Driving clubs and hobbyists want a small FPV tracked tank: a radio-controlled vehicle steered through a camera in a turret that pans and tilts. They drive it indoors on carpet, board and low ramps, at 5 to 35 °C and dry. It bumps into furniture and gets leaned on when picked up. Owners change packs themselves during a session, without tools, and repair worn running gear at home.

It must take equipment that owners already have:
- two-cell packs (7.4 V, 1,300 mAh), 70 to 75 long, 34 wide and 14 to 18 mm high, with XT60 and balance plugs
- a 12 g camera, 22 mm square, with an M12 lens
- a 5.8 GHz transmitter, 20 x 8 x 28.5 mm, with an SMA antenna 87 mm tall
- a four-channel 2.4 GHz radio with failsafe and adjustable travel, its receiver 36 x 21 x 11 mm

The maker is a small model-engineering firm. It has printers, a mill, a lathe, a laser cutter and a vacuum former, and can call on moulders, sheet-metal shops, board houses and mail-order component dealers.

| Need | Target or limit |
|---|---|
| Volume | 50 a year |
| Length x width x height with antenna | 240 x 210 x 200 mm at most |
| Mass ready to run | 1.2 kg at most |
| Speed on a flat floor | 0.4 m/s at least |
| Ramp | 20° |
| Obstacles under the hull | 7 mm |
| Mean power, running time | 14 W, 0.6 h a charge |
| View | 80° to each side, 20° up, 5° down |
| Hand on the deck, just ahead of the turret's pan axis | 100 N down |
| Hand on the turret, above its middle | 50 N down |
| Knock on the turret's side | 50 N |
| Lost radio signal | tracks stop |
| Flat pack | no cell ruined |
| Material and bought parts, without owners' equipment | 130 euros |
| Tooling | 300 euros in all |

**Design reasoning**

## What the floor and the hands ask for

I size the drive at the mass limit, 1.2 kg or 11.8 N, and assume a rolling resistance of 0.12 for plain plastic tracks.

- **Ramp:** 11.8 x (sin 20° + 0.12 cos 20°) = 5.4 N at the tracks.
- **Turning on the spot:** with friction 0.5 and 130 mm of track on the floor, the scrub is 0.5 x 11.8 x 0.13 / 4 = 0.19 N m. Over tracks 152 mm apart that is 1.3 N a side, plus 0.7 N of rolling.
- **Hands:** 100 N on the deck is eight times the tank's weight, so it sizes the hull. A side knock of about 10 N at turret height already tips the tank (11.8 x 94 / 112). The full 50 N arrives only when something holds it.

## Fifty a year, and 300 euros of tooling

One injection mould would cost more than the whole tooling budget. Filament printing needs none, and it makes faceted shells, nut slots and bearings in one piece. Print hours for the 3,300 links a year have still to be worked out. The cost aim also speaks against ball bearings and metal gearboxes.

| Choice | Taken | Rejected, and why |
|---|---|---|
| Track | 33 printed links a side on steel pins | Moulded rubber band: needs a mould, and a tear scraps the whole band |
| Drive | Four plastic gearmotors, one at each end cog | Two motors: 0.073 N m each on the ramp, against 0.08 at stall |
| Motor place | Beside the tub, on the frames | Inside the tub: the shaft reaches only 9 mm beyond the case |
| Pan bearing | Printed flange in a ring, closed by the decks | Turret on the servo's spline: every knock goes into the servo |
| Battery access | Magnetic tail hatch | Screwed cover: needs a tool |

## A track that sets the size

With a pitch of 13 mm and 13 pockets to a cog, the pitch radius is 6.5 / sin(180°/13) = 27.2 mm. End cogs 130 mm apart give ten pitches above, ten below and thirteen round the ends: 33 links.

Four motors share the ramp's 5.4 N: 5.4 x 0.0272 / 4 = 0.037 N m each, against 0.04 rated. Turning on the spot takes 0.027. The motors are 6 V units on a 7.4 V pack, so the handset limits throttle to 75%, or 5.55 V. That gives 185 rpm x 169 mm = 0.52 m/s unloaded, and about 0.45 with rolling drag.

Each cog runs between two frames 10 mm apart. Its 12 mm hub turns in the inner plate, and its other end turns on an 8 mm stub of the outer frame. The hub lies within the 4 mm plate, so the short motor shaft reaches well into the cog. Guide lugs on the links straddle the cog and clear the inner plate's long edge by 3 mm and its post pads by 2 mm on the top run.

## Carrying a hand from deck to floor

The load passes from the deck through posts on the pan mount into towers in the tub, and then through eight posts to the frames. Each side carries 50 N at 34 mm from the post seats, or 1.7 N m. Post rows 31 mm apart turn this into 55 N, about 27 N for each M3 screw.

The same load tries to splay the tub's floor with 50 N x 50 mm = 2.5 N m. A sill 5 mm thick at each end, 12.6 mm high with the floor, takes it at about 9 MPa if solid: 2,500 / (2 x 132 mm³).

Two prints never agree exactly on a spacing. Each located joint therefore has one round seat and one slot, and the other posts have room.

## A turret that doesn't hang on its pan servo

**Pan.** The turret's foot has a 38 mm flange, greased, in a ring on the pan mount. The two decks close over it with 0.3 mm of play and overlap it by 2.6 mm. A 50 N knock at the tilt axis makes about 1.7 N m there, or 48 N at the deck's edge. The servo horn floats in a pocket and gives torque only.

**Tilt.** A second 9 g servo drives the right cheek of a table, and a 3 mm steel pin carries the left. Even 100 g hung 40 mm off the axis needs only 0.04 N m, against 0.06 rated. I take 10° down and 25° up, with printed stops one degree beyond. The belly rises toward the tail, which stays 2.3 mm above the deck at the upper stop.

The servo upright is a channel. Its two flanges, 2.8 x 8.4 mm beside the servo window, see 50 x 16.9 / 66 = 13 MPa in the knock. That pull is across the layers, so the piece is printed nearly solid.

## Heat decides three materials

| Pieces | Material and process | What it asks of the shape |
|---|---|---|
| Tub, nose, stiffener, forward shell, hatch and its retainer, receiver strap, outer frames, turret, pan and tilt pieces | PLA, filament printed | A flat face for the bed; stepped ceilings over nut pockets |
| Links, cogs | PLA, filament printed; links drilled | Links tread down, so that the pull runs along the layers |
| Inner frames | PETG, filament printed | Posts upright; I expect about 55 °C at the motors |
| Aft shell | ASA, filament printed | A vented chimney; I expect about 75 °C at the transmitter |
| Power board | FR4, etched and assembled | 36 mm square, holes on 30.5 |
| Track pins | Stainless rod, bought | A knurl at one end, to hold in one arm of the link |

Motors, thermal cut-outs, servos, speed controllers, connectors, magnets and M3 hardware are stock items. Both expected temperatures must be measured in a 35 °C room.

## Power and leads

The pack lies lengthwise at the rear and stands 10 mm out of the tub for finger and thumb. Foam takes up its tolerances. The power board has a 12 A main fuse, a 1 A fuse for the video side, and a cut-off that watches each cell through the balance plug and opens at 2.9 V. So far the model has only the bare board, without this circuit.

Each speed controller feeds the two motors of its side in parallel, through a keyed plug in the tub's wall and a thermal cut-out on each motor. The turret's two leads drop through a slot in the foot beside the pan axis, with slack below for pan and tilt.

## Building it, and getting back in

1. Fit the tub with nuts, cradle, controllers, board and nose.
2. Bolt on the inner frames with their motors and cut-outs. Pin each track round its three cogs on the bench, slide it on, and close it with the outer frame.
3. Screw in the pan mount, and lower the tilt stage into its ring while its leads are threaded.
4. Slide the aft shell on from the rear and the forward shell from the front.
5. Fit the turret top, camera and cover, then the antenna, battery and hatch.

A worn link comes out by punching its pins. A motor needs the outer frame, the track and the inner frame off first.

## Check against the brief

| Target | Verdict |
|---|---|
| 240 x 210 x 200 mm | Met: about 210 x 188 x 175 |
| 1.2 kg | Estimated at 0.9 kg; to be weighed |
| 0.4 m/s | 0.45 calculated; to be tested |
| 20° ramp | Not shown: torque has just under a tenth to spare at the assumed rolling resistance, and above 0.17 needs stronger motors; that and grip of PLA treads to be tested |
| 7 mm obstacles | Not shown: 8.3 under the lowest screw heads with a pin straight under each cog, 7.5 half a pitch later, less 0.2 of hub play and the prints' scatter; to be measured, with thicker treads if short |
| 14 W, 0.6 h | Pack holds 9.6 Wh, the run needs 8.4; to be tested |
| View 80°, 20° up, 5° down | Met: 90°, 25°, 10° |
| 100 N on the deck | Not shown: alone, the deck's rib, 3 x 6.4 mm with the skin above it, would see 100 x 52 / 4 / 20.5 = 63 MPa, about PLA's strength; work out the deck's share or deepen the rib, then test |
| 50 N on the turret | To be tested: about 21 N passes through the tilt servo's output; if it gives, the right cheek needs a bearing |
| 50 N side knock | To be tested: the servo's output also takes the push along its axis, and may need a thrust face; the deck's edge under 48 N is to be worked out |
| Tool-free pack change | Met: hatch and plugs come off by hand |
| Owners' equipment | Seats drawn to the brief's sizes; the longest pack squeezes 10 mm foam to 4.4; to be tried |
| Lost signal | Receiver failsafe stops both tracks; to be tested on the ramp too, where controllers with a brake are needed if it rolls |
| No cell ruined | Cut-off at 2.9 V a cell; to be drawn and tested |
| 130 euros | Not costed; stock gearmotors, 9 g servos and printed bearings serve it; parts list to be priced |
| 300 euros of tooling | Not costed; printing without moulds serves it, but the track's jig needs a price |

These weak spots stay open:
- The tracks have no tensioner; a wear test must show if they need one.
- The servos have no slip clutch; add one if a blocked turret strips gears.
- The XT60 plug is the only main switch; the buyer has yet to be asked.
- The balance plug must go in before it, or the tank stays off; a label must say so.

With only the handset's throttle limit to protect them, the motors of a tank held against a sofa leg could scorch their plastic frames or set them alight: two stalled tracks draw at most 4 x 2 = 8 A, too little to open the 12 A fuse. Each motor therefore has its own thermal cut-out, glued across the flat of its can and wired into its red lead. It opens at 65 °C, between the 55 °C I expect at the motors and the 75 °C or so at which PETG softens, and closes again as the can cools. No tank goes to an owner until tests show that the cut-outs stay closed on the ramp and open in a stall at any throttle before the frame softens.

design.py (build123d, millimetres) builds the pieces and their assembly, and ends with product, the parts list, where each made piece names the folder of its shop programs. Its other words: bodies: what moves as one, the first standing still; joins: how the copies of a body hold; joints: a tree, each at 0 in the pose drawn; loops: pins that close a linkage; rolls: how it runs on the floor; cables: drawn only; order: each copy with the way it comes from, and how far; show: about six seconds of the product at work; along: threaded on before the wire is fixed; yearly: how many are made in a year; spec: the ratings, loads, sizes and flows of such a product; drives: what moves each axis; tools: tool points with their payload. Part 1 of 3:

FILE: design.py
"""FPV tank: a printed tracked vehicle with a camera turret that pans and tilts. The nose points to -x."""
import math
from functools import cache

from build123d import *


# ---- Screws, nuts and printed fits
M3_HOLE, M3_BORE = 3.4, 6.2
NUT_AF, NUT_HEX, NUT_T, NUT_POCKET, NUT_SLOT_T = 5.5, 2.4, 4, 5.7, 4.4  # ISO 10511, with nylon insert
WASHER_D, WASHER_T = 6, 0.5
M2_HOLE, M2_BORE, M2_NUT_AF = 2.3, 4.6, 4
FIT, LEAD = 0.2, 0.4  # push fit and lead-in chamfer
M3_COARSE, SCATTER = 3.6, 0.4  # ISO 273 coarse, and a seat's added room each way, where the spacings of two prints must meet
WALL, LAYER, SEAM = 2, 0.2, 0.3  # shell wall, printed layer, chamfer at a seam
MAGNET_D, MAGNET_T = 6, 3
FOAM_L, FOAM_W, FOAM_T, FOAM_GAP = 20, 6, 2, 1.4  # pads squeezed by 30%

# ---- Track
PITCH, LINKS, TEETH = 13, 33, 13
LINK_W, LUG_W, LUG_PLAY = 36, 10, 0.3
TREAD, KNUCKLE_R, TREAD_START, TREAD_END = 4, 2.7, 3.1, 12.6
PIN_D, PIN_L, PIN_FREE, PIN_PASS = 2, 35, 2.1, 2.2  # one arm of the fork grips the pin, the lug turns on it and the other arm passes it
KNURL_D, KNURL_L = 2.1, 6
LUG_SHIFT = (PIN_FREE - PIN_D) / 2  # the lug's hole lies toward the fork by its play, so that the pitch holds under pull
TOOTH_ROOM, GUIDE_H, GUIDE_T, GUIDE_TIP, GUIDE_TAPER = 2.4, 4.4, 3, 2.4, 1.5  # inner face of a link
LINK_RANGE = (-55, 100)  # two free links fold this far, outward and inward
STEP = 360 / TEETH
PITCH_R = PITCH / 2 / math.sin(math.radians(STEP / 2))
RUN = 10  # pitches between the end cogs
AXLE_X, AXLE_Z, TRACK_Y = RUN * PITCH / 2, PITCH_R + TREAD, 76
AXLES = (-AXLE_X, 0, AXLE_X)

# ---- Cogs and frames
COG_W, COG_R, RIM_R, WEB_T, TOOTH_BEVEL = 9.2, 28.5, 21, 3, 1  # rim, web and teeth
POCKET_R, POCKET_PLAY, FLANK = 2.85, 0.03, 25  # a knuckle seats on the pitch circle
HUB_D, HUB_L, STUB_D, STUB_L, RUN_FIT = 12, 4, 8, 3.6, 0.4  # plain bearings
FRAME_GAP = 10
OUTER_T, OUTER_R = 3.6, 19
WINDOW_R, DISC_R, SPOKE_W = 16.3, 11.5, 4
FRAME_SCREWS = [(x, z) for x in (-AXLE_X / 2, AXLE_X / 2) for z in (-14.5, 14.5)]
SPACER_D, SPIGOT_D, SPIGOT_L = 8, 6.2, 1
INNER_T, NUT_COLLAR_L = 4, 10  # plate, and the collars that hold the frame screws' nuts
POST_D, POST_PAD_D, POST_X, POST_Z, HEAD_SINK = 7.6, 9, 53, 15.5, 2  # posts to the hull
POSTS = [(x, z) for x in (-POST_X, POST_X) for z in (-POST_Z, POST_Z)]
INNER_Y, OUTER_Y = TRACK_Y - FRAME_GAP / 2, TRACK_Y + FRAME_GAP / 2 + OUTER_T
MOTOR_Y = INNER_Y - INNER_T

# ---- TT gearmotor, catalogue sizes
MOTOR_T, MOTOR_H, MOTOR_NOSE, MOTOR_BOX, MOTOR_COLLAR, MOTOR_CAN, MOTOR_END = 18.6, 22.4, 11.2, 25.8, 37, 51, 53.5
SHAFT_D, SHAFT_FLATS, SHAFT_OUT, COLLAR_D, COLLAR_L = 5.4, 3.7, 9, 7.2, 1
MOTOR_HOLE_X, MOTOR_HOLE_Z, MOTOR_PIP_X, MOTOR_PIP_D = 20.6, 8.75, 11, 4
MOTOR_TAB_L, MOTOR_TABS = 2.5, {"red": 7.5, "black": -7.5}  # solder tabs; plus lies toward +y
MOTOR_FLATS, CUTOUT_L, CUTOUT_W, CUTOUT_T = 15, 20, 7.5, 3.5  # a thermal cut-out lies across the can's flat, on the hull's side
CUTOUT_X, CUTOUT_Z = (MOTOR_COLLAR + MOTOR_CAN) / 2, (MOTOR_T + MOTOR_FLATS) / 2
MOTOR_BOLTS = [(s * (AXLE_X - MOTOR_HOLE_X), z) for s in (-1, 1) for z in (-MOTOR_HOLE_Z, MOTOR_HOLE_Z)]

# ---- Upper hull
SKIRT_Z, DECK_Z, SEAM_X, SEAM_GAP = 53, 82, 13, 0.4
SKIRT_Y, SKIRT_EDGE, STEP_Y, STEP_Z, DECK_Y = 51.5, 0.6, 37, 73, 27
NOSE_X, TAIL_X, DECK_FRONT, DECK_REAR = -89.2, 114, -8, 68
BROW, CHIN = (-80.4, 75.2), (-88.3, 65.8)
HULL_SECTION = [(SKIRT_Y, SKIRT_Z), (SKIRT_Y, SKIRT_Z + SKIRT_EDGE), (STEP_Y, STEP_Z), (STEP_Y, 74.8), (34.8, 77), (33.3, 77.2), (DECK_Y, DECK_Z)]
HULL_ROOM_SECTION = [(SKIRT_Y, SKIRT_Z), (STEP_Y, STEP_Z), (DECK_Y, DECK_Z)]
HULL_SIDE = [(NOSE_X, SKIRT_Z), CHIN, BROW, (DECK_FRONT, DECK_Z), (DECK_REAR, DECK_Z), (TAIL_X, SKIRT_Z + SKIRT_EDGE), (TAIL_X, SKIRT_Z)]
NOSE_Y, CORNER_X, CHIN_Y = 40, -74.3, 42.2
HATCH_Y, REAR_X = 31.5, 82.5
CHIMNEY_X, CHIMNEY_W, CHIMNEY_Z = 90, 14.5, 89.5
BUTTON_X, BUTTON_Z = 97, 59  # the transmitter's button, behind the hatch
DECK_SCREW_Y = 26
FRONT_SCREW, MID_SCREW, REAR_SCREW = (-73.5, 75.6), (-8, 80.2), (77.5, 73.2)  # x, and the level of the head's seat
PAD_T, LAP_L, LAP_T, DECK_RIB_T, DECK_RIB_Z = 2.6, 4, 2, 3, 75

# ---- Lower hull
TUB_Y, TUB_WALL, TUB_FRONT, FLOOR_Z = 35, 2.4, -68, 10
TUB_IN, FLOOR_TOP = TUB_Y - TUB_WALL, FLOOR_Z + WALL
RIB_Y, RIB_W, POST_NUT_Y = 43, 12, 38.6
SILL_T, SILL_Z, FRONT_SILL_X = 5, 22.6, -58
TOWER_W, NUT_ROOF, TOWER_HOLE = 10, 2.4, 9.6
BAY_Y, MAGNET_Y, MAGNET_Z = 20, DECK_SCREW_Y, 58
SOCKET_X, SOCKET_W, SOCKET_H, SOCKET_L, SOCKET_OUT = 4, 9.6, 7, 17, 7  # panel socket for the motors, two ways at 3.0
MOTOR_PLUG_L, MOTOR_PLUG_IN, MOTOR_PLUG_W, MOTOR_PLUG_T = 14, 8.5, 7.6, 4
LIP_X, LIP_T = -90.7, 1.5
NOSE_SIDE = [(TUB_FRONT, FLOOR_Z), (-74, FLOOR_Z), (-83.5, 26), (-83.5, 45), (LIP_X + LIP_T, SKIRT_Z - LIP_T), (LIP_X + LIP_T, SKIRT_Z), (TUB_FRONT, SKIRT_Z)]
NOSE_SCREW, NOSE_TAB_T = (-63.5, 40), 5
HATCH_FOOT, TOE_H = (88, 14), 3
RETAINER_W, RETAINER_T, RETAINER_L = 40, 1.6, 18

# ---- Battery and boards
BATTERY_L, BATTERY_W, BATTERY_H, BATTERY_Z = 72, 34, 16, 30  # the bay takes packs 70 to 75 long and 14 to 18 high
BATTERY_GRIP, BATTERY_PLAY = 10, 0.8  # the pack stands out of the tub into the hatch, for finger and thumb
BATTERY_END, BATTERY_TOP = REAR_X + BATTERY_GRIP, BATTERY_Z + BATTERY_H
BATTERY_X = BATTERY_END - BATTERY_L
STRIP_W, STRIP_T, STRIP_GAP = 12, 10, 7.4  # soft foam strip, squeezed by 26%
BED_PAD_L, END_PAD_L, SKIVE_L, SKIVE_T = 40, 20, 14, 2
BED_Z, CRADLE_REAR, MOUTH_L, FLARE = BATTERY_Z - STRIP_GAP, REAR_X - SILL_T - FIT, 8, 2
STIFFENER_T, STIFFENER_SCREWS, STIFFENER_RIBS = 1.6, (34, 58), (18, 44, 66)
BOARD_W, BOARD_T, BOARD_HOLES, BOARD_X, BOARD_Z = 36, 1.6, 30.5, -31, 20
BOARD_SCREWS = [(BOARD_X + i * BOARD_HOLES / 2, j * BOARD_HOLES / 2) for i in (-1, 1) for j in (-1, 1)]
BOARD_PORTS = {"battery": (14.2, 0), "balance": (7.6, -12.6), "left": (0, -12.5), "right": (0, 12.5), "camera": (-14.5, -5), "video": (-14.5, 5)}
XT30_PITCH = 5
ESC_L, ESC_W, ESC_T, ESC_X, ESC_Z, TAPE_T = 30, 18, 5.5, -42, 32, 1
RX_L, RX_W, RX_H, RX_X, RX_TOP = 36, 21, 11, -48, 73
STRAP_T, STRAP_W, STRAP_SPAN = 2.4, 10, 32
STRAP_L = 2 * (DECK_SCREW_Y - TOWER_W / 2 - LEAD)  # strap and standoffs pass between the front towers as the shell slides on
PLUG_L, PLUG_W, PLUG_T, PLUG_IN, PLUG_GRIP = 14, 7.6, 2.5, 6, 0.02  # three pins at 2.54
PLUG_YS = [4 * (k - 1.5) for k in range(4)]
XT_W, XT_H, XT_L, XT_NOSE, XT_X, XT_Y, XT_Z = 15.6, 8, 16, 7.5, REAR_X, -3.8, 59  # XT60
XT_FLANGE_L, XT_FLANGE_H, XT_FLANGE_T, XT_HOLES, XT_POLES = 34, 16, 2, 25, 7.2  # XT60E-M, for a panel
XH_L, XH_W, XH_T, XH_IN, XH_WALL, XH_SOCKET_L = 7.5, 10, 4, 5.5, 0.9, 10  # JST XH, three ways
BALANCE = (REAR_X - 3, XT_Y + XT_FLANGE_L / 2 + FIT + XH_WALL + XH_T / 2, SKIRT_Z + WALL + XH_WALL + XH_W / 2)
SLEEVE_Y = DECK_SCREW_Y - TOWER_W / 2 - FIT
VTX_W, VTX_T, VTX_H, SMA_D, SMA_L, SMA_Y = 20, 8, 28.5, 6.35, 8, -0.8  # SMA, 1/4-36
VTX = ((CHIMNEY_X + TAIL_X) / 2, HATCH_Y + CHIMNEY_W - WALL - VTX_T / 2, SKIRT_Z + WALL)
ANTENNA = (VTX[0], VTX[1] + SMA_Y, 87.5)
CAP_W, CAP_H, CAP_Z, CAP_TURN = 27, 25, 64, 45

# ---- 9 g servo, catalogue sizes; heights are from the underside of its tabs
SERVO_L, SERVO_W, SERVO_BELOW, SERVO_ABOVE, SERVO_BOSS, SPLINE_TOP = 22.8, 12.2, 15.9, 6.8, 10.8, 14
SERVO_MID, TAB_SPAN, TAB_T, TAB_HOLES, SPLINE_D = -5.3, 32.3, 2.5, 28, 4.8
SERVO_SCREWS = (SERVO_MID - TAB_HOLES / 2, SERVO_MID + TAB_HOLES / 2)
HORN_TOP, HORN_T, HORN_HUB_D, HORN_HUB_L, HORN_TIP_D, HORN_ARM, HORN_HOLE = 15.2, 1.5, 7, 4.2, 4, 12, 11.5
SERVO_END = SERVO_MID + SERVO_L / 2
ROOT_W, ROOT_T, ROOT_Z = 3.8, 1.3, -12  # the lead's root, folded along the case
SERVO_WINDOW = (SERVO_END - SERVO_L - FIT, SERVO_END + FIT)
SERVO_NOTCH, NOTCH_W = (SERVO_END, SERVO_END + ROOT_T + LEAD), ROOT_W + 0.6  # lets the lead through the window

# ---- Pan and tilt stage
PAN_X, TILT_Z = SEAM_X, 112
PAN_POSE, TILT_POSE = 35.5, -2.5
PAN_RANGE, TILT_RANGE = (-90, 90), (-10, 25)
TILT_STOPS = (TILT_RANGE[0] - 1, TILT_RANGE[1] + 1)
FOOT_D, FOOT_Z, FOOT_TOP, FOOT_BORE, DECK_BORE = 32, 82.6, 88, 26, 32.8
FLANGE_D, FLANGE_T, PAN_PLAY = 38, 2.5, 0.3  # plain pan bearing: the foot's flange turns in the pan mount's ring, under the decks
FLANGE_Z, RING_D, RING_BORE, RING_TOP = DECK_Z - WALL - PAN_PLAY - FLANGE_T, 44, 30, DECK_Z - WALL - LEAD
HORN_DEPTH, HORN_FLOAT = 2.4, 0.6
PAN_SERVO_Z = FOOT_Z + HORN_DEPTH - HORN_TOP
MOUNT_T, MOUNT_SCREW_X, DOWEL_X, DOWEL_D = 3, 26, 32, 3
MOUNT_Z = PAN_SERVO_Z - MOUNT_T
SLOT_L, SLOT_W, FOOT_SLOT, MOUNT_SLOT = 10.4, 5, (5, -7.7), (1.2, -8.7)  # the leads' plugs pass through them
TILT_SERVO_Y, UPRIGHT_T, UPRIGHT_W = 4.4, 8.4, 18.2
PIVOT_Y, PIVOT_T, PIVOT_W = -12, 3.5, 10
PIVOT_D, PIVOT_L, PIVOT_GRIP, PIVOT_FREE = 3, 12, 2.98, 3.1  # ISO 2338 pin
HORN_Y = TILT_SERVO_Y + HORN_TOP
CHEEK_R, CHEEK_L, HORN_SEAT = (HORN_Y, 23), (-22, -16), 22.2
TABLE_TOP, TABLE_SCREWS = 13, [(-28, 7), (26, -6), (26, 6)]
POD_W, POD_Z = 9.6, 4.4  # pillars and pods that hold the turret's nuts
DRIVER_AT, DRIVER_D = (-32.5, -9), 7  # with the turret turned left, a driver passes here to the deck screw under it
CLAMP_X, CLAMP_Z, CLAMP_T, CLAMP_W, CLAMP_GAP, CLAMP_POCKET = -12.5, 6, 4.8, 10, 0.3, 3

# ---- Turret, about the tilt axis
T_Y, ROOF_Y, ROOF_Z, PART_Z = 28, 22.5, 19, 7.6
BELLY_Z, JAW_Z = -21, -19.2  # the underside clears the deck by 2 at full depression
FACE_X, COVER_X, T_CORNER, T_TAIL, T_TAIL_Y = -78.5, -43, 42, 59, 12
TURRET_SECTION = [(T_Y, BELLY_Z), (T_Y, PART_Z), (ROOF_Y, ROOF_Z)]
TURRET_SIDE = [(FACE_X, -14), (FACE_X, 6), (-70, 11.5), (-48.5, ROOF_Z), (39.5, ROOF_Z), (T_TAIL, 9.3), (T_TAIL, -2), (-24, -20), (COVER_X, BELLY_Z), (-70, JAW_Z)]
TURRET_PLAN = [(FACE_X, 14.6), (-61, 25.3), (COVER_X, T_Y), (T_CORNER, T_Y), (T_TAIL, T_TAIL_Y)]
TAIL_FACET = [(T_CORNER, T_Y, PART_Z), (T_TAIL, T_TAIL_Y, PART_Z), (45, 23.5, 16)]
BULGE_SIDE, BULGE_EDGE = [(-26.5, PART_Z), (-24.5, ROOF_Z), (11.5, ROOF_Z), (18, PART_Z)], (1, 3.2)
RIDGE_FOOT, RIDGE_TOP, RIDGE_H = (-41.5, 26, 10.8), (-24.5, 11.7, 9), 5
ROOF_SCREWS, TAIL_SCREW_X, ROOF_SEAT, BOSS_D = [(x, y) for x in (-29, 16) for y in (-17, 17)], 38, 16.8, 8.6
LENS_D, LENS_Z = 19, -4.6
COVER_TOP_SCREW, COVER_SIDE_SCREW = (-48, 0, 13.8), (-63.6, 19.2, -11.6)  # at the head's seat
COVER_SCREWS = [COVER_TOP_SCREW, *[(COVER_SIDE_SCREW[0], s * COVER_SIDE_SCREW[1], COVER_SIDE_SCREW[2]) for s in (-1, 1)]]
COVER_NUT_WALLS, NUT_BLOCK = (2.4, 4.8, 4.8), 5.6
BELLY_HOLE = (-21, 20, 19.5)
CAMERA_W, CAMERA_X, CAMERA_L = 22, -63, 13

X, Y, Z = Vector(1, 0, 0), Vector(0, 1, 0), Vector(0, 0, 1)
CUT, KEEP, FOOT = Mode.SUBTRACT, Mode.INTERSECT, (Align.CENTER, Align.CENTER, Align.MIN)


# ---- Features that several pieces share

def facing(point, way, across=None):
    """A place at point whose z runs along way."""
    way = Vector(way)
    return Location(Plane(point, across or (Y if abs(way.X) > 0.9 else X), way))


def block(xs, ys, zs, mode=Mode.ADD):
    with Locations((sum(xs) / 2, sum(ys) / 2, sum(zs) / 2)):
        Box(*(abs(b - a) for a, b in (xs, ys, zs)), mode=mode)


def boss(point, way, d, length, lead=0, mode=Mode.ADD):
    """A round boss from point along way, with a chamfer at its end."""
    with Locations(facing(point, way)):
        Cylinder(d / 2, length - lead, align=FOOT, mode=mode)
        if lead:
            with Locations((0, 0, length - lead)):
                Cone(d / 2, d / 2 - lead, lead, align=FOOT, mode=mode)


def bore(point, way, d, depth, lead=0):
    """A hole from point along way, with a lead-in at its mouth."""
    with Locations(facing(point, way)):
        Cylinder(d / 2, depth, align=FOOT, mode=CUT)
        if lead:
            Cone(d / 2 + lead, d / 2, lead, align=FOOT, mode=CUT)


def slotted_bore(point, way, along, d, depth, lead=0):
    """A bore that is drawn out both ways along a line, for the scatter of a spacing."""
    with BuildSketch(Plane(facing(point, way, along))) as slot:
        SlotCenterToCenter(2 * SCATTER, d)
    extrude(slot.sketch, amount=depth, mode=CUT)
    if lead:
        with BuildSketch(Plane(facing(point, way, along))) as mouth:
            SlotCenterToCenter(2 * SCATTER, d + 2 * lead)
        extrude(mouth.sketch, amount=lead, taper=45, mode=CUT)


def outline(plane, points, inset=0):
    with BuildSketch(plane) as sketch:
        Polygon(*points, align=None)
        if inset:
            offset(amount=-inset, kind=Kind.INTERSECTION)
    return sketch.sketch


def hexagon(place, flats, tail=0):
    """A hexagon with its corners along x; a tail opens it into a slot toward +x."""
    with BuildSketch(Plane(place)) as sketch:
        RegularPolygon(flats / 2, 6, major_radius=False)
        if tail:
            Rectangle(tail, flats, align=(Align.MIN, Align.CENTER))
    return sketch.sketch


def nut_pocket(place, depth):
    """Room for an M3 nut that goes in along the screw; place is the face that it bears on."""
    extrude(hexagon(place, NUT_POCKET), amount=depth, mode=CUT)


def nut_slot(place, length):
    """Room for an M3 nut that slides in from the side, along the x of place."""
    extrude(hexagon(place, NUT_POCKET, length), amount=NUT_SLOT_T, mode=CUT)


def bridge(point, up, span, hole=M3_HOLE, across=None):
    """Two steps, a layer high each, in the ceiling of a pocket: the printer bridges them round the hole."""
    with Locations(facing(point, up, across)):
        Box(span, hole, LAYER, align=FOOT, mode=CUT)
        Box(hole, hole, 2 * LAYER, align=FOOT, mode=CUT)


def diagonal(screws, z):
    """Two opposite corners of a pattern of four screws, at level z."""
    return Vector(*screws[0], z), Vector(*screws[-1], z)


def spigots(screws, z, way):
    """Two of four bosses end in a spigot; all four bear on their ends at level z."""
    for point in diagonal(screws, z):
        boss(point, way, SPIGOT_D, SPIGOT_L - LAYER, 0.3)


def spigot_seats(screws, z, way):
    """Seats for the two spigots, in the face on the bed: a round one locates, and a slot in line with it sets the angle."""
    near, far = diagonal(screws, z)
    d = SPIGOT_D + FIT
    bore(near, way, d, SPIGOT_L)
    slotted_bore(far, way, far - near, d, SPIGOT_L)
    for point in (near, far):
        bridge(point + way * SPIGOT_L, way, d, across=way.cross(far - near))


def seam(part, axis, end):
    """The edges of the face at that end of a shell."""
    return max(part.faces().group_by(axis)[end], key=lambda face: face.area).outer_wire().edges()


def prism(plane, points, half, inset=0, mode=Mode.ADD):
    extrude(outline(plane, points, inset), amount=half, both=True, mode=mode)


def both_sides(half):
    """A whole cross-section from its right half."""
    return half + [(-y, z) for y, z in reversed(half)]


def facet(corners, inset=0):
    """Cuts a corner off on both sides; the three points lie on the right one."""
    for side in (1, -1):
        a, b, c = (Vector(x, side * y, z) for x, y, z in corners)
        out = (b - a).cross(c - a).normalized()
        out *= math.copysign(1, out.Y * side)
        split(bisect_by=Plane(a - out * inset, z_dir=out), keep=Keep.BOTTOM)


def double_d(plane, d, flats):
    with BuildSketch(plane) as sketch:
        Circle(d / 2)
        Rectangle(flats, d, mode=KEEP)
    return sketch.sketch


def serration(plane, d, teeth=20, depth=0.25):
    """A micro servo's spline, or a straight knurl."""
    return outline(plane, [tuple((X * (d / 2 - depth * (k % 2))).rotate(Axis.Z, k * 180 / teeth))[:2] for k in range(2 * teeth)])


def lead_slot(x, y, z, depth):
    with BuildSketch(Plane.XY.offset(z)) as slot:
        with Locations((x, y)):
            RectangleRounded(SLOT_L, SLOT_W, 1.2)
    extrude(slot.sketch, amount=depth, mode=CUT)


def horn_outline(plane, arms, grow=0):
    with BuildSketch(plane) as sketch:
        Circle(HORN_HUB_D / 2 + grow)
        for side in arms:
            tip, root = HORN_TIP_D / 2 + grow, HORN_HUB_D / 2 - 0.6 + grow
            Polygon(*[(side * x, side * y) for x, y in ((0, -root), (HORN_ARM, -tip), (HORN_ARM, tip), (0, root))], align=None)
            with Locations((side * HORN_ARM, 0)):
                Circle(tip)
    return sketch.sketch


# ---- Where the captive nuts lie: z points away from the screw's head, x the way out of a slot

def tower_nuts(x, top):
    return [facing((x, s * DECK_SCREW_Y, top - NUT_ROOF), -Z, -s * Y) for s in (-1, 1)]


FRONT_TOP, REAR_TOP = FRONT_SCREW[1] - PAD_T, REAR_SCREW[1] - PAD_T
FRONT_NUTS, REAR_NUTS = tower_nuts(FRONT_SCREW[0], FRONT_TOP), tower_nuts(REAR_SCREW[0], REAR_TOP)
MOUNT_NUTS = tower_nuts(MID_SCREW[0], MOUNT_Z) + tower_nuts(MOUNT_SCREW_X, MOUNT_Z)
POST_NUTS = [facing((x, s * POST_NUT_Y, AXLE_Z + z), -s * Y) for s in (-1, 1) for x, z in POSTS]
NOSE_NUTS = [facing((NOSE_SCREW[0], s * (TUB_IN - FIT - NOSE_TAB_T + NUT_HEX), NOSE_SCREW[1]), -s * Y, Z) for s in (-1, 1)]
STIFFENER_NUTS = [facing((x, 0, FLOOR_TOP + 3), Z, Y) for x in STIFFENER_SCREWS]
BOARD_NUTS = [facing((x, y, FLOOR_TOP + NUT_SLOT_T), -Z, math.copysign(1, -y) * Y) for x, y in BOARD_SCREWS]
XT_NUTS = [facing((XT_X - XT_FLANGE_T - NUT_ROOF, XT_Y + s * XT_HOLES / 2, XT_Z), -X, s * Y) for s in (-1, 1)]
RX_Z = RX_TOP - RX_H
STRAP_Z = RX_Z - FOAM_GAP
STRAP_NUTS = [facing((RX_X, s * STRAP_SPAN / 2, STRAP_Z + NUT_ROOF), Z, X) for s in (-1, 1)]
ROOF_NUTS = [facing((x, y, PART_Z + NUT_HEX), -Z, math.copysign(1, y) * Y) for x, y in ROOF_SCREWS]
TABLE_NUTS = [facing((x, y, PART_Z - 2), -Z, math.copysign(1, -x) * X) for x, y in TABLE_SCREWS]
TAIL_NUT = facing((TAIL_SCREW_X, 0, PART_Z - 2), -Z, X)
COVER_NUTS = [facing((COVER_X + wall, y, z), X, Z if y else Y) for (_, y, z), wall in zip(COVER_SCREWS, COVER_NUT_WALLS)]
CLAMP_Y = HORN_Y - CLAMP_GAP - CLAMP_T
CLAMP_NUTS = [facing((CLAMP_X, CLAMP_Y + CLAMP_POCKET, s * CLAMP_Z), -Y) for s in (-1, 1)]


# ---- Running gear

def make_track_link():
    """The lug turns on the pin at the origin; the fork grips the next pin. The tread faces +z."""
    fork = LUG_W / 2 + LUG_PLAY
    notch = PITCH - TREAD_START
    slope = [(0, TREAD - 0.4), (0, 0), (2.2, 2)]
    with BuildPart() as link:
        with BuildSketch():
            with Locations((TREAD_START, 0)):
                Rectangle(TREAD_END - TREAD_START, LINK_W, align=(Align.MIN, Align.CENTER))
            with Locations((notch, 0)):
                Rectangle(PITCH, 2 * fork, align=(Align.MIN, Align.CENTER), mode=CUT)
            with Locations((PITCH - TREAD_END, 0)):
                Rectangle(TREAD_START, LUG_W, align=(Align.MIN, Align.CENTER))
        extrude(amount=TREAD)
        # Room for a cog's tooth between the knuckles
        block((KNUCKLE_R, PITCH), (-LUG_W / 2, LUG_W / 2), (0, TOOTH_ROOM), CUT)
        # Slopes from the tread carry the knuckles as they are printed
        boss((0, -LUG_W / 2, 0), Y, 2 * KNUCKLE_R, LUG_W)
        prism(Plane.XZ, [(PITCH - TREAD_END - x, z) for x, z in [(0, TREAD), (0, 0), (2.1, 2)]], LUG_W / 2)
        for side in (-1, 1):
            boss((PITCH, side * fork, 0), side * Y, 2 * KNUCKLE_R, LINK_W / 2 - fork)
            prism(Plane.XZ.offset(side * (LINK_W / 2 + fork) / 2), [(TREAD_END + x, z) for x, z in slope], (LINK_W / 2 - fork) / 2)
            # Guide lugs straddle the cog; their tapered inner faces and edges steer a wandering link onto it
            for z, half, taper, bevel in ((0, PITCH / 2 - TREAD_START - LEAD, 0, GUIDE_TAPER), (-GUIDE_H, GUIDE_TIP / 2, GUIDE_TAPER, GUIDE_TAPER / 2)):
                with BuildSketch(Plane.XY.offset(z)) as guide:
                    with Locations((PITCH / 2, side * (LUG_W + GUIDE_T + taper) / 2)):
                        Rectangle(2 * half, GUIDE_T - taper)
                    chamfer(guide.vertices().group_by(Axis.Y)[0 if side > 0 else -1], bevel)
            loft(ruled=True)
        for side, d in ((-1, PIN_D), (1, PIN_PASS)):
            bore((LUG_SHIFT, side * LUG_W / 2, 0), -side * Y, PIN_FREE, LUG_W / 2, 0.3)
            bore((PITCH, side * LINK_W / 2, 0), -side * Y, d, LINK_W / 2 - fork, 0.3)
        bore((PITCH, fork, 0), Y, PIN_PASS, LEAD, 0.3)
    return link.part


def make_cog():
    """About z, with its hub toward the hull at +z."""
    with BuildPart() as cog:
        with BuildSketch():
            Circle(COG_R + LEAD)
            # A round seat for the knuckle, and flanks that open outward
            mouth = POCKET_R + KNUCKLE_R * math.tan(math.radians(FLANK))
            with BuildSketch(mode=Mode.PRIVATE) as gap:
                Circle(POCKET_R)
                Polygon((0, -POCKET_R), (KNUCKLE_R, -mouth), (KNUCKLE_R, mouth), (0, POCKET_R), align=None)
            with PolarLocations(PITCH_R + POCKET_R - KNUCKLE_R - POCKET_PLAY, TEETH, -90):
                add(gap.sketch, mode=CUT)
        extrude(amount=COG_W / 2, both=True)
        # The teeth are bevelled on both sides for the guide lugs
        with BuildSketch(Plane.XZ) as blank:
            Rectangle(COG_R, COG_W, align=(Align.MIN, Align.CENTER))
            chamfer(blank.vertices().group_by(Axis.X)[-1], TOOTH_BEVEL)
        revolve(axis=Axis.Z, mode=KEEP)
        bore((0, 0, COG_W / 2), -Z, 2 * RIM_R, COG_W - WEB_T)
        with PolarLocations(RIM_R / 2 + 1, 3):
            Box(RIM_R, WALL, COG_W)
        boss((0, 0, -COG_W / 2), Z, HUB_D + 4, COG_W + LAYER)
        boss((0, 0, COG_W / 2), Z, HUB_D, HUB_L, LEAD)
        mouth = COG_W / 2 + HUB_L
        extrude(double_d(Plane.XY.offset(mouth), SHAFT_D + FIT, SHAFT_FLATS + FIT), amount=-mouth - FIT, mode=CUT)
        bore((0, 0, mouth), -Z, COLLAR_D + 2 * LEAD, COLLAR_L)
        with Locations(facing((0, 0, mouth - COLLAR_L), -Z)):
            Cone(SHAFT_D / 2 + LEAD, SHAFT_FLATS / 2 - LEAD, 1.6, align=FOOT, mode=CUT)
        bore((0, 0, -COG_W / 2), Z, STUB_D + RUN_FIT, STUB_L - FIT, LEAD)
    return cog.part


def make_outer_frame():
    """Its outer face lies on z = 0."""
    with BuildPart() as frame:
        with BuildSketch():
            SlotCenterToCenter(2 * AXLE_X, 2 * OUTER_R)
            with Locations(*[(x, 0) for x in AXLES]):
                Circle(WINDOW_R, mode=CUT)
                Circle(DISC_R)
                Rectangle(2 * WINDOW_R + 1, SPOKE_W)
                Rectangle(SPOKE_W, 2 * WINDOW_R + 1)
        extrude(amount=OUTER_T)
        # Stub axles with thrust collars, and spacers; their two spigots lie on a diagonal, so the frame fits either way round
        for x in AXLES:
            boss((x, 0, OUTER_T), Z, STUB_D + 6, LAYER)
            boss((x, 0, OUTER_T), Z, STUB_D, STUB_L, LEAD)
        for x, y in FRAME_SCREWS:
            boss((x, y, OUTER_T), Z, SPACER_D, FRAME_GAP)
        spigots(FRAME_SCREWS, OUTER_T + FRAME_GAP, Z)
        for x, y in FRAME_SCREWS:
            bore((x, y, 0), Z, M3_COARSE, OUTER_T + FRAME_GAP + SPIGOT_L)
    return frame.part


def make_inner_frame():
    """The face toward the cogs lies on z = 0; motors and posts stand on the other"""
    post = INNER_Y - (RIB_Y - SPIGOT_L)
    with BuildPart() as frame:
        with BuildSketch():
            # Barring the post pads, no higher than the outer frame, so that the top run's guide lugs pass over it
            SlotCenterToCenter(2 * AXLE_X, 2 * OUTER_R)
            with Locations(*POSTS):
                Circle(POST_PAD_D / 2)
        extrude(amount=INNER_T)
        for x in AXLES:
            bore((x, 0, 0), Z, HUB_D + RUN_FIT, INNER_T, LEAD)
        for x, y in POSTS:
            boss((x, y, 0), Z, POST_D, post, LEAD)
        for points, hole in ((POSTS, M3_COARSE), (MOTOR_BOLTS, M3_HOLE)):
            for x, y in points:
                bore((x, y, 0), Z, hole, post)
                bore((x, y, 0), Z, M3_BORE, HEAD_SINK)
                bridge((x, y, HEAD_SINK), Z, M3_BORE, hole)
        # The outer frame's nuts bear on the plate's back, in collars that keep them from turning
        for x, y in FRAME_SCREWS:
            with Locations((x, y, INNER_T)):
                Box(NUT_COLLAR_L, 2 * (OUTER_R - abs(y)), NUT_HEX, align=FOOT)
            nut_pocket(facing((x, y, INNER_T), Z), NUT_HEX)
            bore((x, y, 0), Z, M3_HOLE, INNER_T)
        spigot_seats(FRAME_SCREWS, 0, Z)
        for side in (-1, 1):
            bore((side * (AXLE_X - MOTOR_PIP_X), 0, INNER_T), -Z, MOTOR_PIP_D + FIT, 1.8, 0.3)
    return frame.part


# ---- Hull

@cache
def hull_body(inset=0):
    """The faceted upper hull as one solid; with an inset, the room in it."""
    with BuildPart() as hull:
        prism(Plane.XZ, HULL_SIDE[:-2] + HULL_SIDE[-1:] if inset else HULL_SIDE, SKIRT_Y + 1, inset)
        prism(Plane.YZ, both_sides(HULL_ROOM_SECTION if inset else HULL_SECTION), TAIL_X + 1, inset, KEEP)
        facet([(NOSE_X, NOSE_Y, SKIRT_Z), (CORNER_X, SKIRT_Y, SKIRT_Z), (CHIN[0], CHIN_Y, CHIN[1])], inset)
    return hull.part


def deck_screws(x, seat, pad_z):
    """A pad under the deck and a counterbore in it, on both sides."""
    for side in (-1, 1):
        with BuildPart(mode=Mode.PRIVATE) as pad:
            boss((x, side * DECK_SCREW_Y, pad_z), Z, TOWER_W, TOWER_W)
            add(hull_body(WALL / 2), mode=KEEP)
        add(pad.part)
        bore((x, side * DECK_SCREW_Y, pad_z), Z, M3_HOLE, TOWER_W)
        bore((x, side * DECK_SCREW_Y, seat), Z, M3_BORE, TOWER_W)


def make_forward_shell():
    with BuildPart() as shell:
        add(hull_body())
        add(hull_body(WALL), mode=CUT)
        split(bisect_by=Plane.YZ.offset(SEAM_X - SEAM_GAP / 2), keep=Keep.BOTTOM)
        # The flange lies on the tub's rim and fits round its towers; the shell slides on from the front, under the turret
        block((FRONT_SCREW[0] - TOWER_W / 2 - FIT, SEAM_X), (-TUB_IN - FIT, TUB_IN + FIT), (SKIRT_Z, SKIRT_Z + WALL), CUT)
        deck_screws(*FRONT_SCREW, FRONT_TOP)
        deck_screws(*MID_SCREW, MID_SCREW[1] - PAD_T)
        bore((PAN_X, 0, DECK_Z - WALL), Z, DECK_BORE, WALL, LEAD)
        # Ribs across and along the deck, gussets between flank and flange, and the seat and standoffs of the receiver, which pass between the front towers
        with BuildPart(mode=Mode.PRIVATE) as seat:
            rib, half = MID_SCREW[0] - TOWER_W / 2 + LEAD, RX_L / 2 + FIT
            block((rib - DECK_RIB_T, rib), (-STEP_Y, STEP_Y), (DECK_RIB_Z, DECK_Z))
            for side in (-1, 1):
                for x in (rib, SEAM_X - SEAM_GAP / 2):
                    block((x - WALL, x), (side * (TUB_IN + FIT), side * SKIRT_Y), (SKIRT_Z, DECK_Z))
                block((RX_X - STRAP_W / 2, RX_X + STRAP_W / 2), (side * (RX_W / 2 + FIT), side * STRAP_L / 2), (STRAP_Z, DECK_Z))
                edge = (side * (RX_W / 2 - WALL), side * (RX_W / 2 + FIT))
                block((RX_X - half - WALL, rib), edge, (DECK_RIB_Z, DECK_Z))
                block((RX_X - half - WALL, RX_X + half + WALL), edge, (RX_TOP - 3, DECK_Z))
                block((RX_X - half, RX_X + half), edge, (RX_TOP - 3, RX_TOP), CUT)
            add(hull_body(WALL / 2), mode=KEEP)
        add(seat.part)
        for place in STRAP_NUTS:
            nut_slot(place, STRAP_W)
            bridge(place.position + Z * NUT_SLOT_T, Z, NUT_POCKET, across=Y)
            bore(place.position - Z * NUT_ROOF, Z, M3_HOLE, TOWER_HOLE)
    return shell.part


def make_aft_shell():
    chimney_y = HATCH_Y + CHIMNEY_W
    with BuildPart() as shell:
        add(hull_body())
        with BuildPart(mode=Mode.PRIVATE) as room:
            add(hull_body(WALL))
            block((REAR_X - WALL, TAIL_X), (-SKIRT_Y, HATCH_Y + WALL), (SKIRT_Z, DECK_Z), CUT)
            block((CHIMNEY_X, TAIL_X), (-SKIRT_Y, SKIRT_Y), (SKIRT_Z, DECK_Z), CUT)
        add(room.part, mode=CUT)
        split(bisect_by=Plane.YZ.offset(SEAM_X + SEAM_GAP / 2), keep=Keep.TOP)
        # A lap on each side of the pan bearing reaches under the forward shell
        with BuildPart(mode=Mode.PRIVATE) as lap:
            block((SEAM_X - LAP_L, SEAM_X + LAP_L), (-HATCH_Y, HATCH_Y), (STEP_Z - 3, DECK_Z))
            add(hull_body(WALL + FIT), mode=KEEP)
            with BuildPart(mode=Mode.PRIVATE) as root:
                block((SEAM_X + SEAM_GAP / 2, SEAM_X + LAP_L), (-HATCH_Y, HATCH_Y), (STEP_Z - 3, DECK_Z))
                add(hull_body(WALL / 2), mode=KEEP)
            add(root.part)
            add(hull_body(WALL + FIT + LAP_T), mode=CUT)
            block((SEAM_X - LAP_L, SEAM_X + LAP_L), (-RING_D / 2 - LEAD, RING_D / 2 + LEAD), (STEP_Z - 3, DECK_Z), CUT)
        add(lap.part)
        bore((PAN_X, 0, DECK_Z - WALL), Z, DECK_BORE, WALL, LEAD)
        block((SEAM_X, REAR_X - WALL), (-TUB_IN - FIT, TUB_IN + FIT), (SKIRT_Z, SKIRT_Z + WALL), CUT)
        # The hatch lies between the two fins, the tub's rear towers under the deck's edge
        block((REAR_X, TAIL_X), (-HATCH_Y, HATCH_Y), (SKIRT_Z, DECK_Z), CUT)
        block((REAR_X - WALL, REAR_X), (-HATCH_Y, HATCH_Y), (SKIRT_Z, REAR_TOP), CUT)
        # A rib behind the pan bearing, and a beam between the rear screws from which the battery socket's block hangs
        with BuildPart(mode=Mode.PRIVATE) as beams:
            rib, front = PAN_X + RING_D / 2 + 1, XT_X - XT_FLANGE_T - TOWER_HOLE
            block((rib, rib + DECK_RIB_T), (-STEP_Y, STEP_Y), (DECK_RIB_Z, DECK_Z))
            block((front, REAR_X), (-DECK_SCREW_Y, DECK_SCREW_Y), (REAR_TOP, DECK_Z))
            block((front, REAR_X), (-SLEEVE_Y, SLEEVE_Y), (SKIRT_Z, DECK_Z))
            add(hull_body(WALL / 2), mode=KEEP)
            block((front, REAR_X), (-SLEEVE_Y, SLEEVE_Y), (SKIRT_Z, SKIRT_Z + WALL))
        add(beams.part)
        # The balance socket lies in a sleeve beside the flange, clear of the pack; it is drawn out on its lead to be plugged
        x, y, z = BALANCE
        sleeve = (y - XH_T / 2 - XH_WALL - FIT, y + XH_T / 2 + XH_WALL + FIT)
        block((XT_X - XT_FLANGE_T, REAR_X), (-SLEEVE_Y, y), (SKIRT_Z, REAR_TOP), CUT)
        block((x + XH_IN - XH_SOCKET_L, REAR_X), sleeve, (SKIRT_Z + WALL, z + XH_W / 2 + XH_WALL + LEAD), CUT)
        block((front, REAR_X), sleeve, (z - XH_W / 2 + 1, z + XH_W / 2 - 1), CUT)
        block((front, XT_X), (XT_Y - XT_W / 2 - FIT, XT_Y + XT_W / 2 + FIT), (XT_Z - XT_H / 2 - FIT, XT_Z + XT_H / 2 + FIT), CUT)
        for place in XT_NUTS:
            nut_slot(place, SLEEVE_Y - abs(place.position.Y))
            bore(place.position + X * NUT_ROOF, -X, M3_HOLE, TOWER_HOLE, 0.3)
        deck_screws(*REAR_SCREW, REAR_TOP)
        # The chimney's outer wall slopes out to the skirt
        chimney = [(HATCH_Y, SKIRT_Z), (SKIRT_Y, SKIRT_Z), (SKIRT_Y, SKIRT_Z + SKIRT_EDGE), (chimney_y, CHIMNEY_Z), (HATCH_Y, CHIMNEY_Z)]
        extrude(outline(Plane.YZ.offset(CHIMNEY_X), chimney), amount=TAIL_X - CHIMNEY_X, dir=X)
        front, rear = VTX[0] - VTX_W / 2 - FIT, VTX[0] + VTX_W / 2 + FIT
        block((front, rear), (HATCH_Y + WALL, chimney_y - WALL), (VTX[2], CHIMNEY_Z), CUT)
        # Air inlet under the gap beside the transmitter, window for its button and way for its plug
        block((front + WALL, rear - WALL), (HATCH_Y + WALL, VTX[1] - VTX_T / 2), (SKIRT_Z, VTX[2]), CUT)
        block((BUTTON_X - 3.5, BUTTON_X + 3.5), (HATCH_Y, HATCH_Y + WALL), (BUTTON_Z - 2.2, BUTTON_Z + 2.2), CUT)
        block((CHIMNEY_X, front), (HATCH_Y + WALL, HATCH_Y + WALL + 8.6), (VTX[2], VTX[2] + 6), CUT)
    return shell.part


def towers(x, top, start, end, bottom, outside=TUB_IN):
    """A column on each wall that carries a nut for a screw from above."""
    for side, place in zip((-1, 1), tower_nuts(x, top)):
        block((start, end), (side * (DECK_SCREW_Y - TOWER_W / 2), side * outside), (bottom, top))
        nut_slot(place, TOWER_W)
        bridge(place.position, Z, NUT_POCKET)
        bore((x, side * DECK_SCREW_Y, top), -Z, M3_HOLE, TOWER_HOLE, 0.3)


def make_hull_tub():
    with BuildPart() as tub:
        block((TUB_FRONT, REAR_X), (-TUB_Y, TUB_Y), (FLOOR_Z, SKIRT_Z))
        block((TUB_FRONT, REAR_X - TUB_WALL), (-TUB_IN, TUB_IN), (FLOOR_TOP, SKIRT_Z), CUT)
        # The battery opening flares outward
        extrude(outline(Plane.XY.offset(SILL_Z), [(x, y) for y, x in both_sides([(BAY_Y, REAR_X - TUB_WALL), (BAY_Y + 1, REAR_X)])]), amount=SKIRT_Z - SILL_Z, dir=Z, mode=CUT)
        # A sill at each end keeps the tracks from splaying the floor under a load
        block((FRONT_SILL_X - SILL_T, FRONT_SILL_X), (-TUB_IN, TUB_IN), (FLOOR_TOP, SILL_Z))
        block((REAR_X - SILL_T, REAR_X), (-TUB_IN, TUB_IN), (FLOOR_TOP, SILL_Z))
        for x in (-POST_X, POST_X):
            for side in (-1, 1):
                block((x - RIB_W / 2, x + RIB_W / 2), (side * TUB_Y, side * RIB_Y), (FLOOR_Z, SKIRT_Z))
        towers(MID_SCREW[0], MOUNT_Z, MID_SCREW[0] - TOWER_W / 2, MID_SCREW[0] + TOWER_W / 2, FLOOR_TOP)
        towers(MOUNT_SCREW_X, MOUNT_Z, MOUNT_SCREW_X - TOWER_W / 2, DOWEL_X + DOWEL_D, FLOOR_TOP)
        towers(REAR_SCREW[0], REAR_TOP, REAR_SCREW[0] - TOWER_W / 2, REAR_X, FLOOR_TOP, HATCH_Y - FIT)
        for side in (-1, 1):
            boss((DOWEL_X, side * DECK_SCREW_Y, MOUNT_Z), Z, DOWEL_D, MOUNT_T - LEAD, LEAD)
            bore((REAR_X, side * MAGNET_Y, MAGNET_Z), -X, MAGNET_D + FIT, MAGNET_T, 0.3)
            with Locations(facing((SOCKET_X, side * TUB_IN, AXLE_Z), side * Y)):
                Box(SOCKET_W + FIT, SOCKET_H + 2 * FIT, TUB_WALL, align=FOOT, mode=CUT)
            bore((NOSE_SCREW[0], side * TUB_Y, NOSE_SCREW[1]), -side * Y, M3_HOLE, TUB_WALL)
        for place in POST_NUTS:
            x, y, z = place.position
            way = Vector(0, -y, 0).normalized()
            nut_pocket(place, POST_NUT_Y - TUB_IN)
            bore((x, -way.Y * RIB_Y, z), way, M3_COARSE, RIB_Y - POST_NUT_Y)
        # Seats for an inner frame's posts: the lower front one locates, the lower rear one is a slot that keeps the frame level, the upper two have room all round
        for side in (-1, 1):
            y, way = side * RIB_Y, -side * Y
            bore((-POST_X, y, AXLE_Z - POST_Z), way, POST_D + FIT, SPIGOT_L, 0.3)
            slotted_bore((POST_X, y, AXLE_Z - POST_Z), way, X, POST_D + FIT, SPIGOT_L, 0.3)
            for x in (-POST_X, POST_X):
                bore((x, y, AXLE_Z + POST_Z), way, POST_D + FIT + 2 * SCATTER, SPIGOT_L, 0.3)
        for place in BOARD_NUTS:
            x, y, z = place.position
            boss((x, y, FLOOR_TOP), Z, TOWER_W, z + 2 - FLOOR_TOP)
            boss((x, y, FLOOR_TOP), Z, 6.6, BOARD_Z - FLOOR_TOP)
            nut_slot(place, TOWER_W / 2)
            bridge(place.position, Z, NUT_POCKET)
            bore((x, y, BOARD_Z), -Z, M3_HOLE, BOARD_Z - FLOOR_Z - WALL / 2)
        for x in STIFFENER_SCREWS:
            bore((x, 0, FLOOR_Z), Z, M3_HOLE, WALL)
    return tub.part


def make_nose_underside():
    tab = TUB_IN - FIT
    with BuildPart() as nose:
        prism(Plane.XZ, NOSE_SIDE, TUB_Y)
        block((LIP_X, BROW[0]), (-NOSE_Y, NOSE_Y), (SKIRT_Z - LIP_T, SKIRT_Z))
        prism(Plane.XZ, NOSE_SIDE[1:5] + [(LIP_X + LIP_T, DECK_Z), (0, DECK_Z), (0, FLOOR_Z)], TUB_IN, WALL, CUT)
        towers(FRONT_SCREW[0], FRONT_TOP, FRONT_SCREW[0] - TOWER_W / 2, TUB_FRONT, SKIRT_Z - 3)
        for side, place in zip((-1, 1), NOSE_NUTS):
            # A corbel carries the tower, and a tab enters the tub
            corbel = [(side * y, z) for y, z in ((TUB_IN, SKIRT_Z - 3), (DECK_SCREW_Y - TOWER_W / 2, SKIRT_Z - 3), (tab - NOSE_TAB_T, 43), (tab - NOSE_TAB_T, 28), (TUB_IN, 22))]
            extrude(outline(Plane.YZ.offset(TUB_FRONT), corbel), amount=FRONT_SCREW[0] - TOWER_W / 2 - TUB_FRONT, dir=X)
            tip = NOSE_SCREW[0] + 5
            prism(Plane.XZ.offset(-side * (tab - NOSE_TAB_T / 2)), [(TUB_FRONT, 28), (tip, 37.5), (tip, 44), (tip - 2, 46), (TUB_FRONT, 46)], NOSE_TAB_T / 2)
            nut_pocket(place, NUT_HEX)
            bore((NOSE_SCREW[0], side * tab, NOSE_SCREW[1]), -side * Y, M3_HOLE, NOSE_TAB_T)
    return nose.part


def rail_section(side, x, flare=0):
    """One rail of the battery's cradle at x; a flare opens it sideways and upward."""
    inner, outer, lip = BATTERY_W / 2 + BATTERY_PLAY + flare, BATTERY_W / 2 + BATTERY_PLAY + WALL + flare / 2, BATTERY_TOP - 2.1 + flare
    section = [(inner, FLOOR_TOP), (outer, FLOOR_TOP), (outer, lip + 4.8), (inner - 3, lip + 4.8), (inner - 3, lip + 3), (inner, lip)]
    return outline(Plane.YZ.offset(x), [(side * y, z) for y, z in section])

def make_bottom_stiffener():
    """Braces floor and walls and cradles the battery, which a foam pad lifts against the lips of its rails"""
    half, front, throat = BATTERY_W / 2 + BATTERY_PLAY + WALL, BATTERY_X - STRIP_GAP - WALL, CRADLE_REAR - MOUTH_L
    with BuildPart() as stiffener:
        block((front, CRADLE_REAR), (-half, half), (FLOOR_TOP, FLOOR_TOP + STIFFENER_T))
        for side in (-1, 1):
            extrude(rail_section(side, front), amount=throat - front, dir=X)
            loft([rail_section(side, throat), rail_section(side, CRADLE_REAR, FLARE)], ruled=True)
        block((front, front + WALL), (-half, half), (FLOOR_TOP, BATTERY_TOP - WALL))
        for x in STIFFENER_RIBS:
            block((x - WALL / 2, x + WALL / 2), (-TUB_IN + FIT, TUB_IN - FIT), (FLOOR_TOP, SILL_Z))
        # The pad's bed; a ramp leads the pack from the sill over the pad's thin edge
        pad, crest = throat - BED_PAD_L, BED_Z + SKIVE_T + LEAD
        bed = [(pad, FLOOR_TOP), (CRADLE_REAR, FLOOR_TOP), (CRADLE_REAR, SILL_Z - LEAD), (throat + 1, crest), (throat, crest), (throat, BED_Z), (pad, BED_Z)]
        prism(Plane.XZ, bed, STRIP_W / 2)
        for place in STIFFENER_NUTS:
            nut_slot(place, STRIP_W / 2)
            bridge(place.position + Z * NUT_SLOT_T, Z, NUT_POCKET)
            bore((place.position.X, 0, FLOOR_TOP), Z, M3_HOLE, TOWER_HOLE)
    return stiffener.part


def make_hatch():
    """The tail piece. Its toe stands behind the retainer's lip."""
    edge = DECK_Z - (DECK_Z - SKIRT_Z - SKIRT_EDGE) * (REAR_X - DECK_REAR) / (TAIL_X - DECK_REAR)
    side_view = [(REAR_X, HATCH_FOOT[1]), HATCH_FOOT, (HATCH_FOOT[0], HATCH_FOOT[1] + TOE_H), (TAIL_X, SKIRT_Z - LIP_T), (TAIL_X, SKIRT_Z + SKIRT_EDGE), (REAR_X, edge)]
    half = HATCH_Y - 0.3
    with BuildPart() as hatch:
        prism(Plane.XZ, side_view, half)
        with BuildPart(mode=Mode.PRIVATE) as room:
            prism(Plane.XZ, [(REAR_X - 5, HATCH_FOOT[1]), (HATCH_FOOT[0] - 2.3, HATCH_FOOT[1]), *side_view[3:], (REAR_X - 5, edge)], half - WALL, WALL)
            for side in (-1, 1):
                block((REAR_X, TAIL_X), (side * (MAGNET_Y - 5), side * half), (MAGNET_Z - 5, DECK_Z), CUT)
            # A rib keeps the battery in
            block((BATTERY_END, TAIL_X), (3, 7), (HATCH_FOOT[1], BATTERY_Z + BATTERY_H / 2), CUT)
        add(room.part, mode=CUT)
        for side in (-1, 1):
            bore((REAR_X, side * MAGNET_Y, MAGNET_Z), X, MAGNET_D + FIT, MAGNET_T, 0.3)
    return hatch.part


def make_hatch_retainer():
    """Its ledge keeps the hatch from sliding down the magnets; its lip takes the battery's push on the toe"""
    low, ledge = FLOOR_Z - RETAINER_T, HATCH_FOOT[1]
    lip, end, top = HATCH_FOOT[0] + 0.3, HATCH_FOOT[0] + 3, ledge + TOE_H - 0.6
    with BuildPart() as retainer:
        side_view = [(REAR_X - RETAINER_L, low), (end, low), (end, top), (lip + LEAD, top), (lip, top - LEAD), (lip, ledge), (REAR_X, ledge), (REAR_X, FLOOR_Z), (REAR_X - RETAINER_L, FLOOR_Z)]
        prism(Plane.XZ, side_view, RETAINER_W / 2)
    return retainer.part


def make_receiver_strap():
    """Holds the receiver up against its seat"""
    with BuildPart() as strap:
        with BuildSketch():
            SlotOverall(STRAP_L, STRAP_W)
            with GridLocations(STRAP_SPAN, 0, 2, 1):
                Circle(M3_HOLE / 2, mode=CUT)
        extrude(amount=STRAP_T)
    return strap.part


def make_power_board():
    """The 36 mm square of a quadcopter's power board, holes on 30.5"""
    with BuildPart() as board:
        with BuildSketch():
            RectangleRounded(BOARD_W, BOARD_W, 2.5)
            with GridLocations(BOARD_HOLES, BOARD_HOLES, 2, 2):
                Circle(1.6, mode=CUT)
        extrude(amount=BOARD_T)
    return board.part


# ---- Pan and tilt stage

def make_pan_mount():
    """Bridges the tub and holds the pan servo. The turret's foot stands in its greased ring, which takes weight and side load"""
    front, rear = MID_SCREW[0] - TOWER_W / 2, DOWEL_X + DOWEL_D + 1
    slot = SERVO_W / 2 + FIT
    with BuildPart() as mount:
        with BuildSketch(Plane.XY.offset(MOUNT_Z)):
            with Locations(((front + rear) / 2, 0)):
                RectangleRounded(rear - front, 2 * (DECK_SCREW_Y + TOWER_W / 2), 4)
        extrude(amount=MOUNT_T)
        boss((PAN_X, 0, PAN_SERVO_Z), Z, RING_D, RING_TOP - PAN_SERVO_Z, LEAD)
        bore((PAN_X, 0, RING_TOP), -Z, FLANGE_D + PAN_PLAY, RING_TOP - FLANGE_Z, LEAD)
        bore((PAN_X, 0, PAN_SERVO_Z), Z, RING_BORE, FLANGE_Z - PAN_SERVO_Z)
        block((front, PAN_X), (-slot, slot), (PAN_SERVO_Z, FOOT_Z), CUT)
        block([PAN_X + x for x in SERVO_WINDOW], (-slot, slot), (MOUNT_Z, PAN_SERVO_Z), CUT)
        block([PAN_X + x for x in SERVO_NOTCH], (-NOTCH_W / 2, NOTCH_W / 2), (MOUNT_Z, PAN_SERVO_Z), CUT)
        lead_slot(PAN_X + MOUNT_SLOT[0], MOUNT_SLOT[1], MOUNT_Z, MOUNT_T)
        block((PAN_X + MOUNT_SLOT[0] - SLOT_L / 2, PAN_X + MOUNT_SLOT[0] + SLOT_L / 2), (MOUNT_SLOT[1], 0), (MOUNT_Z, PAN_SERVO_Z), CUT)
        for x in SERVO_SCREWS:
            bore((PAN_X + x, 0, PAN_SERVO_Z), -Z, M2_HOLE, MOUNT_T)
        for side in (-1, 1):
            boss((MID_SCREW[0], side * DECK_SCREW_Y, PAN_SERVO_Z), Z, POST_D, MID_SCREW[1] - PAD_T - PAN_SERVO_Z, 1.1)
            for x in (MID_SCREW[0], MOUNT_SCREW_X):
                bore((x, side * DECK_SCREW_Y, MOUNT_Z), Z, M3_HOLE, DECK_Z - MOUNT_Z)
        # The tub's left dowel locates the mount; the right one stands in a slot and sets its angle
        bore((DOWEL_X, -DECK_SCREW_Y, MOUNT_Z), Z, DOWEL_D + FIT, MOUNT_T, LEAD)
        slotted_bore((DOWEL_X, DECK_SCREW_Y, MOUNT_Z), Z, Y, DOWEL_D + FIT, MOUNT_T, LEAD)
    return mount.part


def stop_arm(side, angle, level, near, far):
    """An arm of the pivot's upright. Its tip meets the table's face at that level, from near to far, when the turret has tilted by angle."""
    inner, outer = (Vector(side * x, 0, level).rotate(Axis.Y, angle) + Z * TILT_Z for x in (near, far))
    root = outer.Z - 1 - (abs(outer.X) - PIVOT_W / 2)
    arm = [(0, TILT_Z), (inner.X, inner.Z), (outer.X, outer.Z), (outer.X, outer.Z - 1), (side * PIVOT_W / 2, root), (0, root)]
    prism(Plane.XZ.offset(PIVOT_T / 2 - PIVOT_Y), arm, PIVOT_T / 2)


def make_tilt_servo_mount():
    """About the pan axis: a flanged foot, an upright for the servo and one for the pivot and the tilt stops"""
    slot, back, top = SERVO_W / 2 + FIT, TILT_SERVO_Y - UPRIGHT_T, TILT_Z + SERVO_SCREWS[1] + 3
    horn = FOOT_Z + HORN_DEPTH + HORN_FLOAT
    with BuildPart() as mount:
        boss((0, 0, FLANGE_Z + FLANGE_T), -Z, FLANGE_D, FLANGE_T, 0.3)
        boss((0, 0, FLANGE_Z), Z, FOOT_D, FOOT_TOP - FLANGE_Z, 1)
        bore((0, 0, FLANGE_Z), Z, FOOT_BORE, FOOT_Z - FLANGE_Z)
        # The upright is a channel: its flanges take a knock from the side
        block((-UPRIGHT_W / 2, UPRIGHT_W / 2), (back, TILT_SERVO_Y), (FOOT_TOP - 1, top))
        block((-slot, slot), (back, TILT_SERVO_Y - MOUNT_T), (FOOT_TOP + 1, top), CUT)
        block((-slot, slot), (back, TILT_SERVO_Y), [TILT_Z + z for z in SERVO_WINDOW], CUT)
        block((-NOTCH_W / 2, NOTCH_W / 2), (back, TILT_SERVO_Y), [TILT_Z + z for z in SERVO_NOTCH], CUT)
        # No spanner reaches the lower nut: it drops into a tight slot, which the servo then covers
        block((-slot, slot), (TILT_SERVO_Y - MOUNT_T - 2, TILT_SERVO_Y), (FOOT_TOP, TILT_Z + SERVO_WINDOW[0]))
        extrude(hexagon(facing((0, TILT_SERVO_Y - MOUNT_T, TILT_Z + SERVO_SCREWS[0]), -Y, Z), M2_NUT_AF + FIT / 2, 3), amount=2, mode=CUT)
        for z in SERVO_SCREWS:
            bore((0, TILT_SERVO_Y, TILT_Z + z), -Y, M2_HOLE, MOUNT_T)
        block((-PIVOT_W / 2, PIVOT_W / 2), (PIVOT_Y - PIVOT_T, PIVOT_Y), (FOOT_TOP - 1, TILT_Z))
        boss((0, PIVOT_Y, TILT_Z), -Y, PIVOT_W, PIVOT_T)
        stop_arm(-1, TILT_STOPS[0], PART_Z, 17, 20)
        stop_arm(1, TILT_STOPS[1], POD_Z, 12, 14)
        bore((0, PIVOT_Y - PIVOT_T, TILT_Z), Y, PIVOT_FREE, PIVOT_T, 0.3)
        # The horn floats in its pocket, with more play than the bearing has: the servo gives torque and carries nothing
        extrude(horn_outline(Plane.XY.offset(FLANGE_Z), (-1, 1), FIT), amount=horn - FLANGE_Z, mode=CUT)
        bore((0, 0, horn), Z, M2_BORE, 1.6)
        lead_slot(*FOOT_SLOT, FLANGE_Z, FOOT_TOP - FLANGE_Z)
    return mount.part
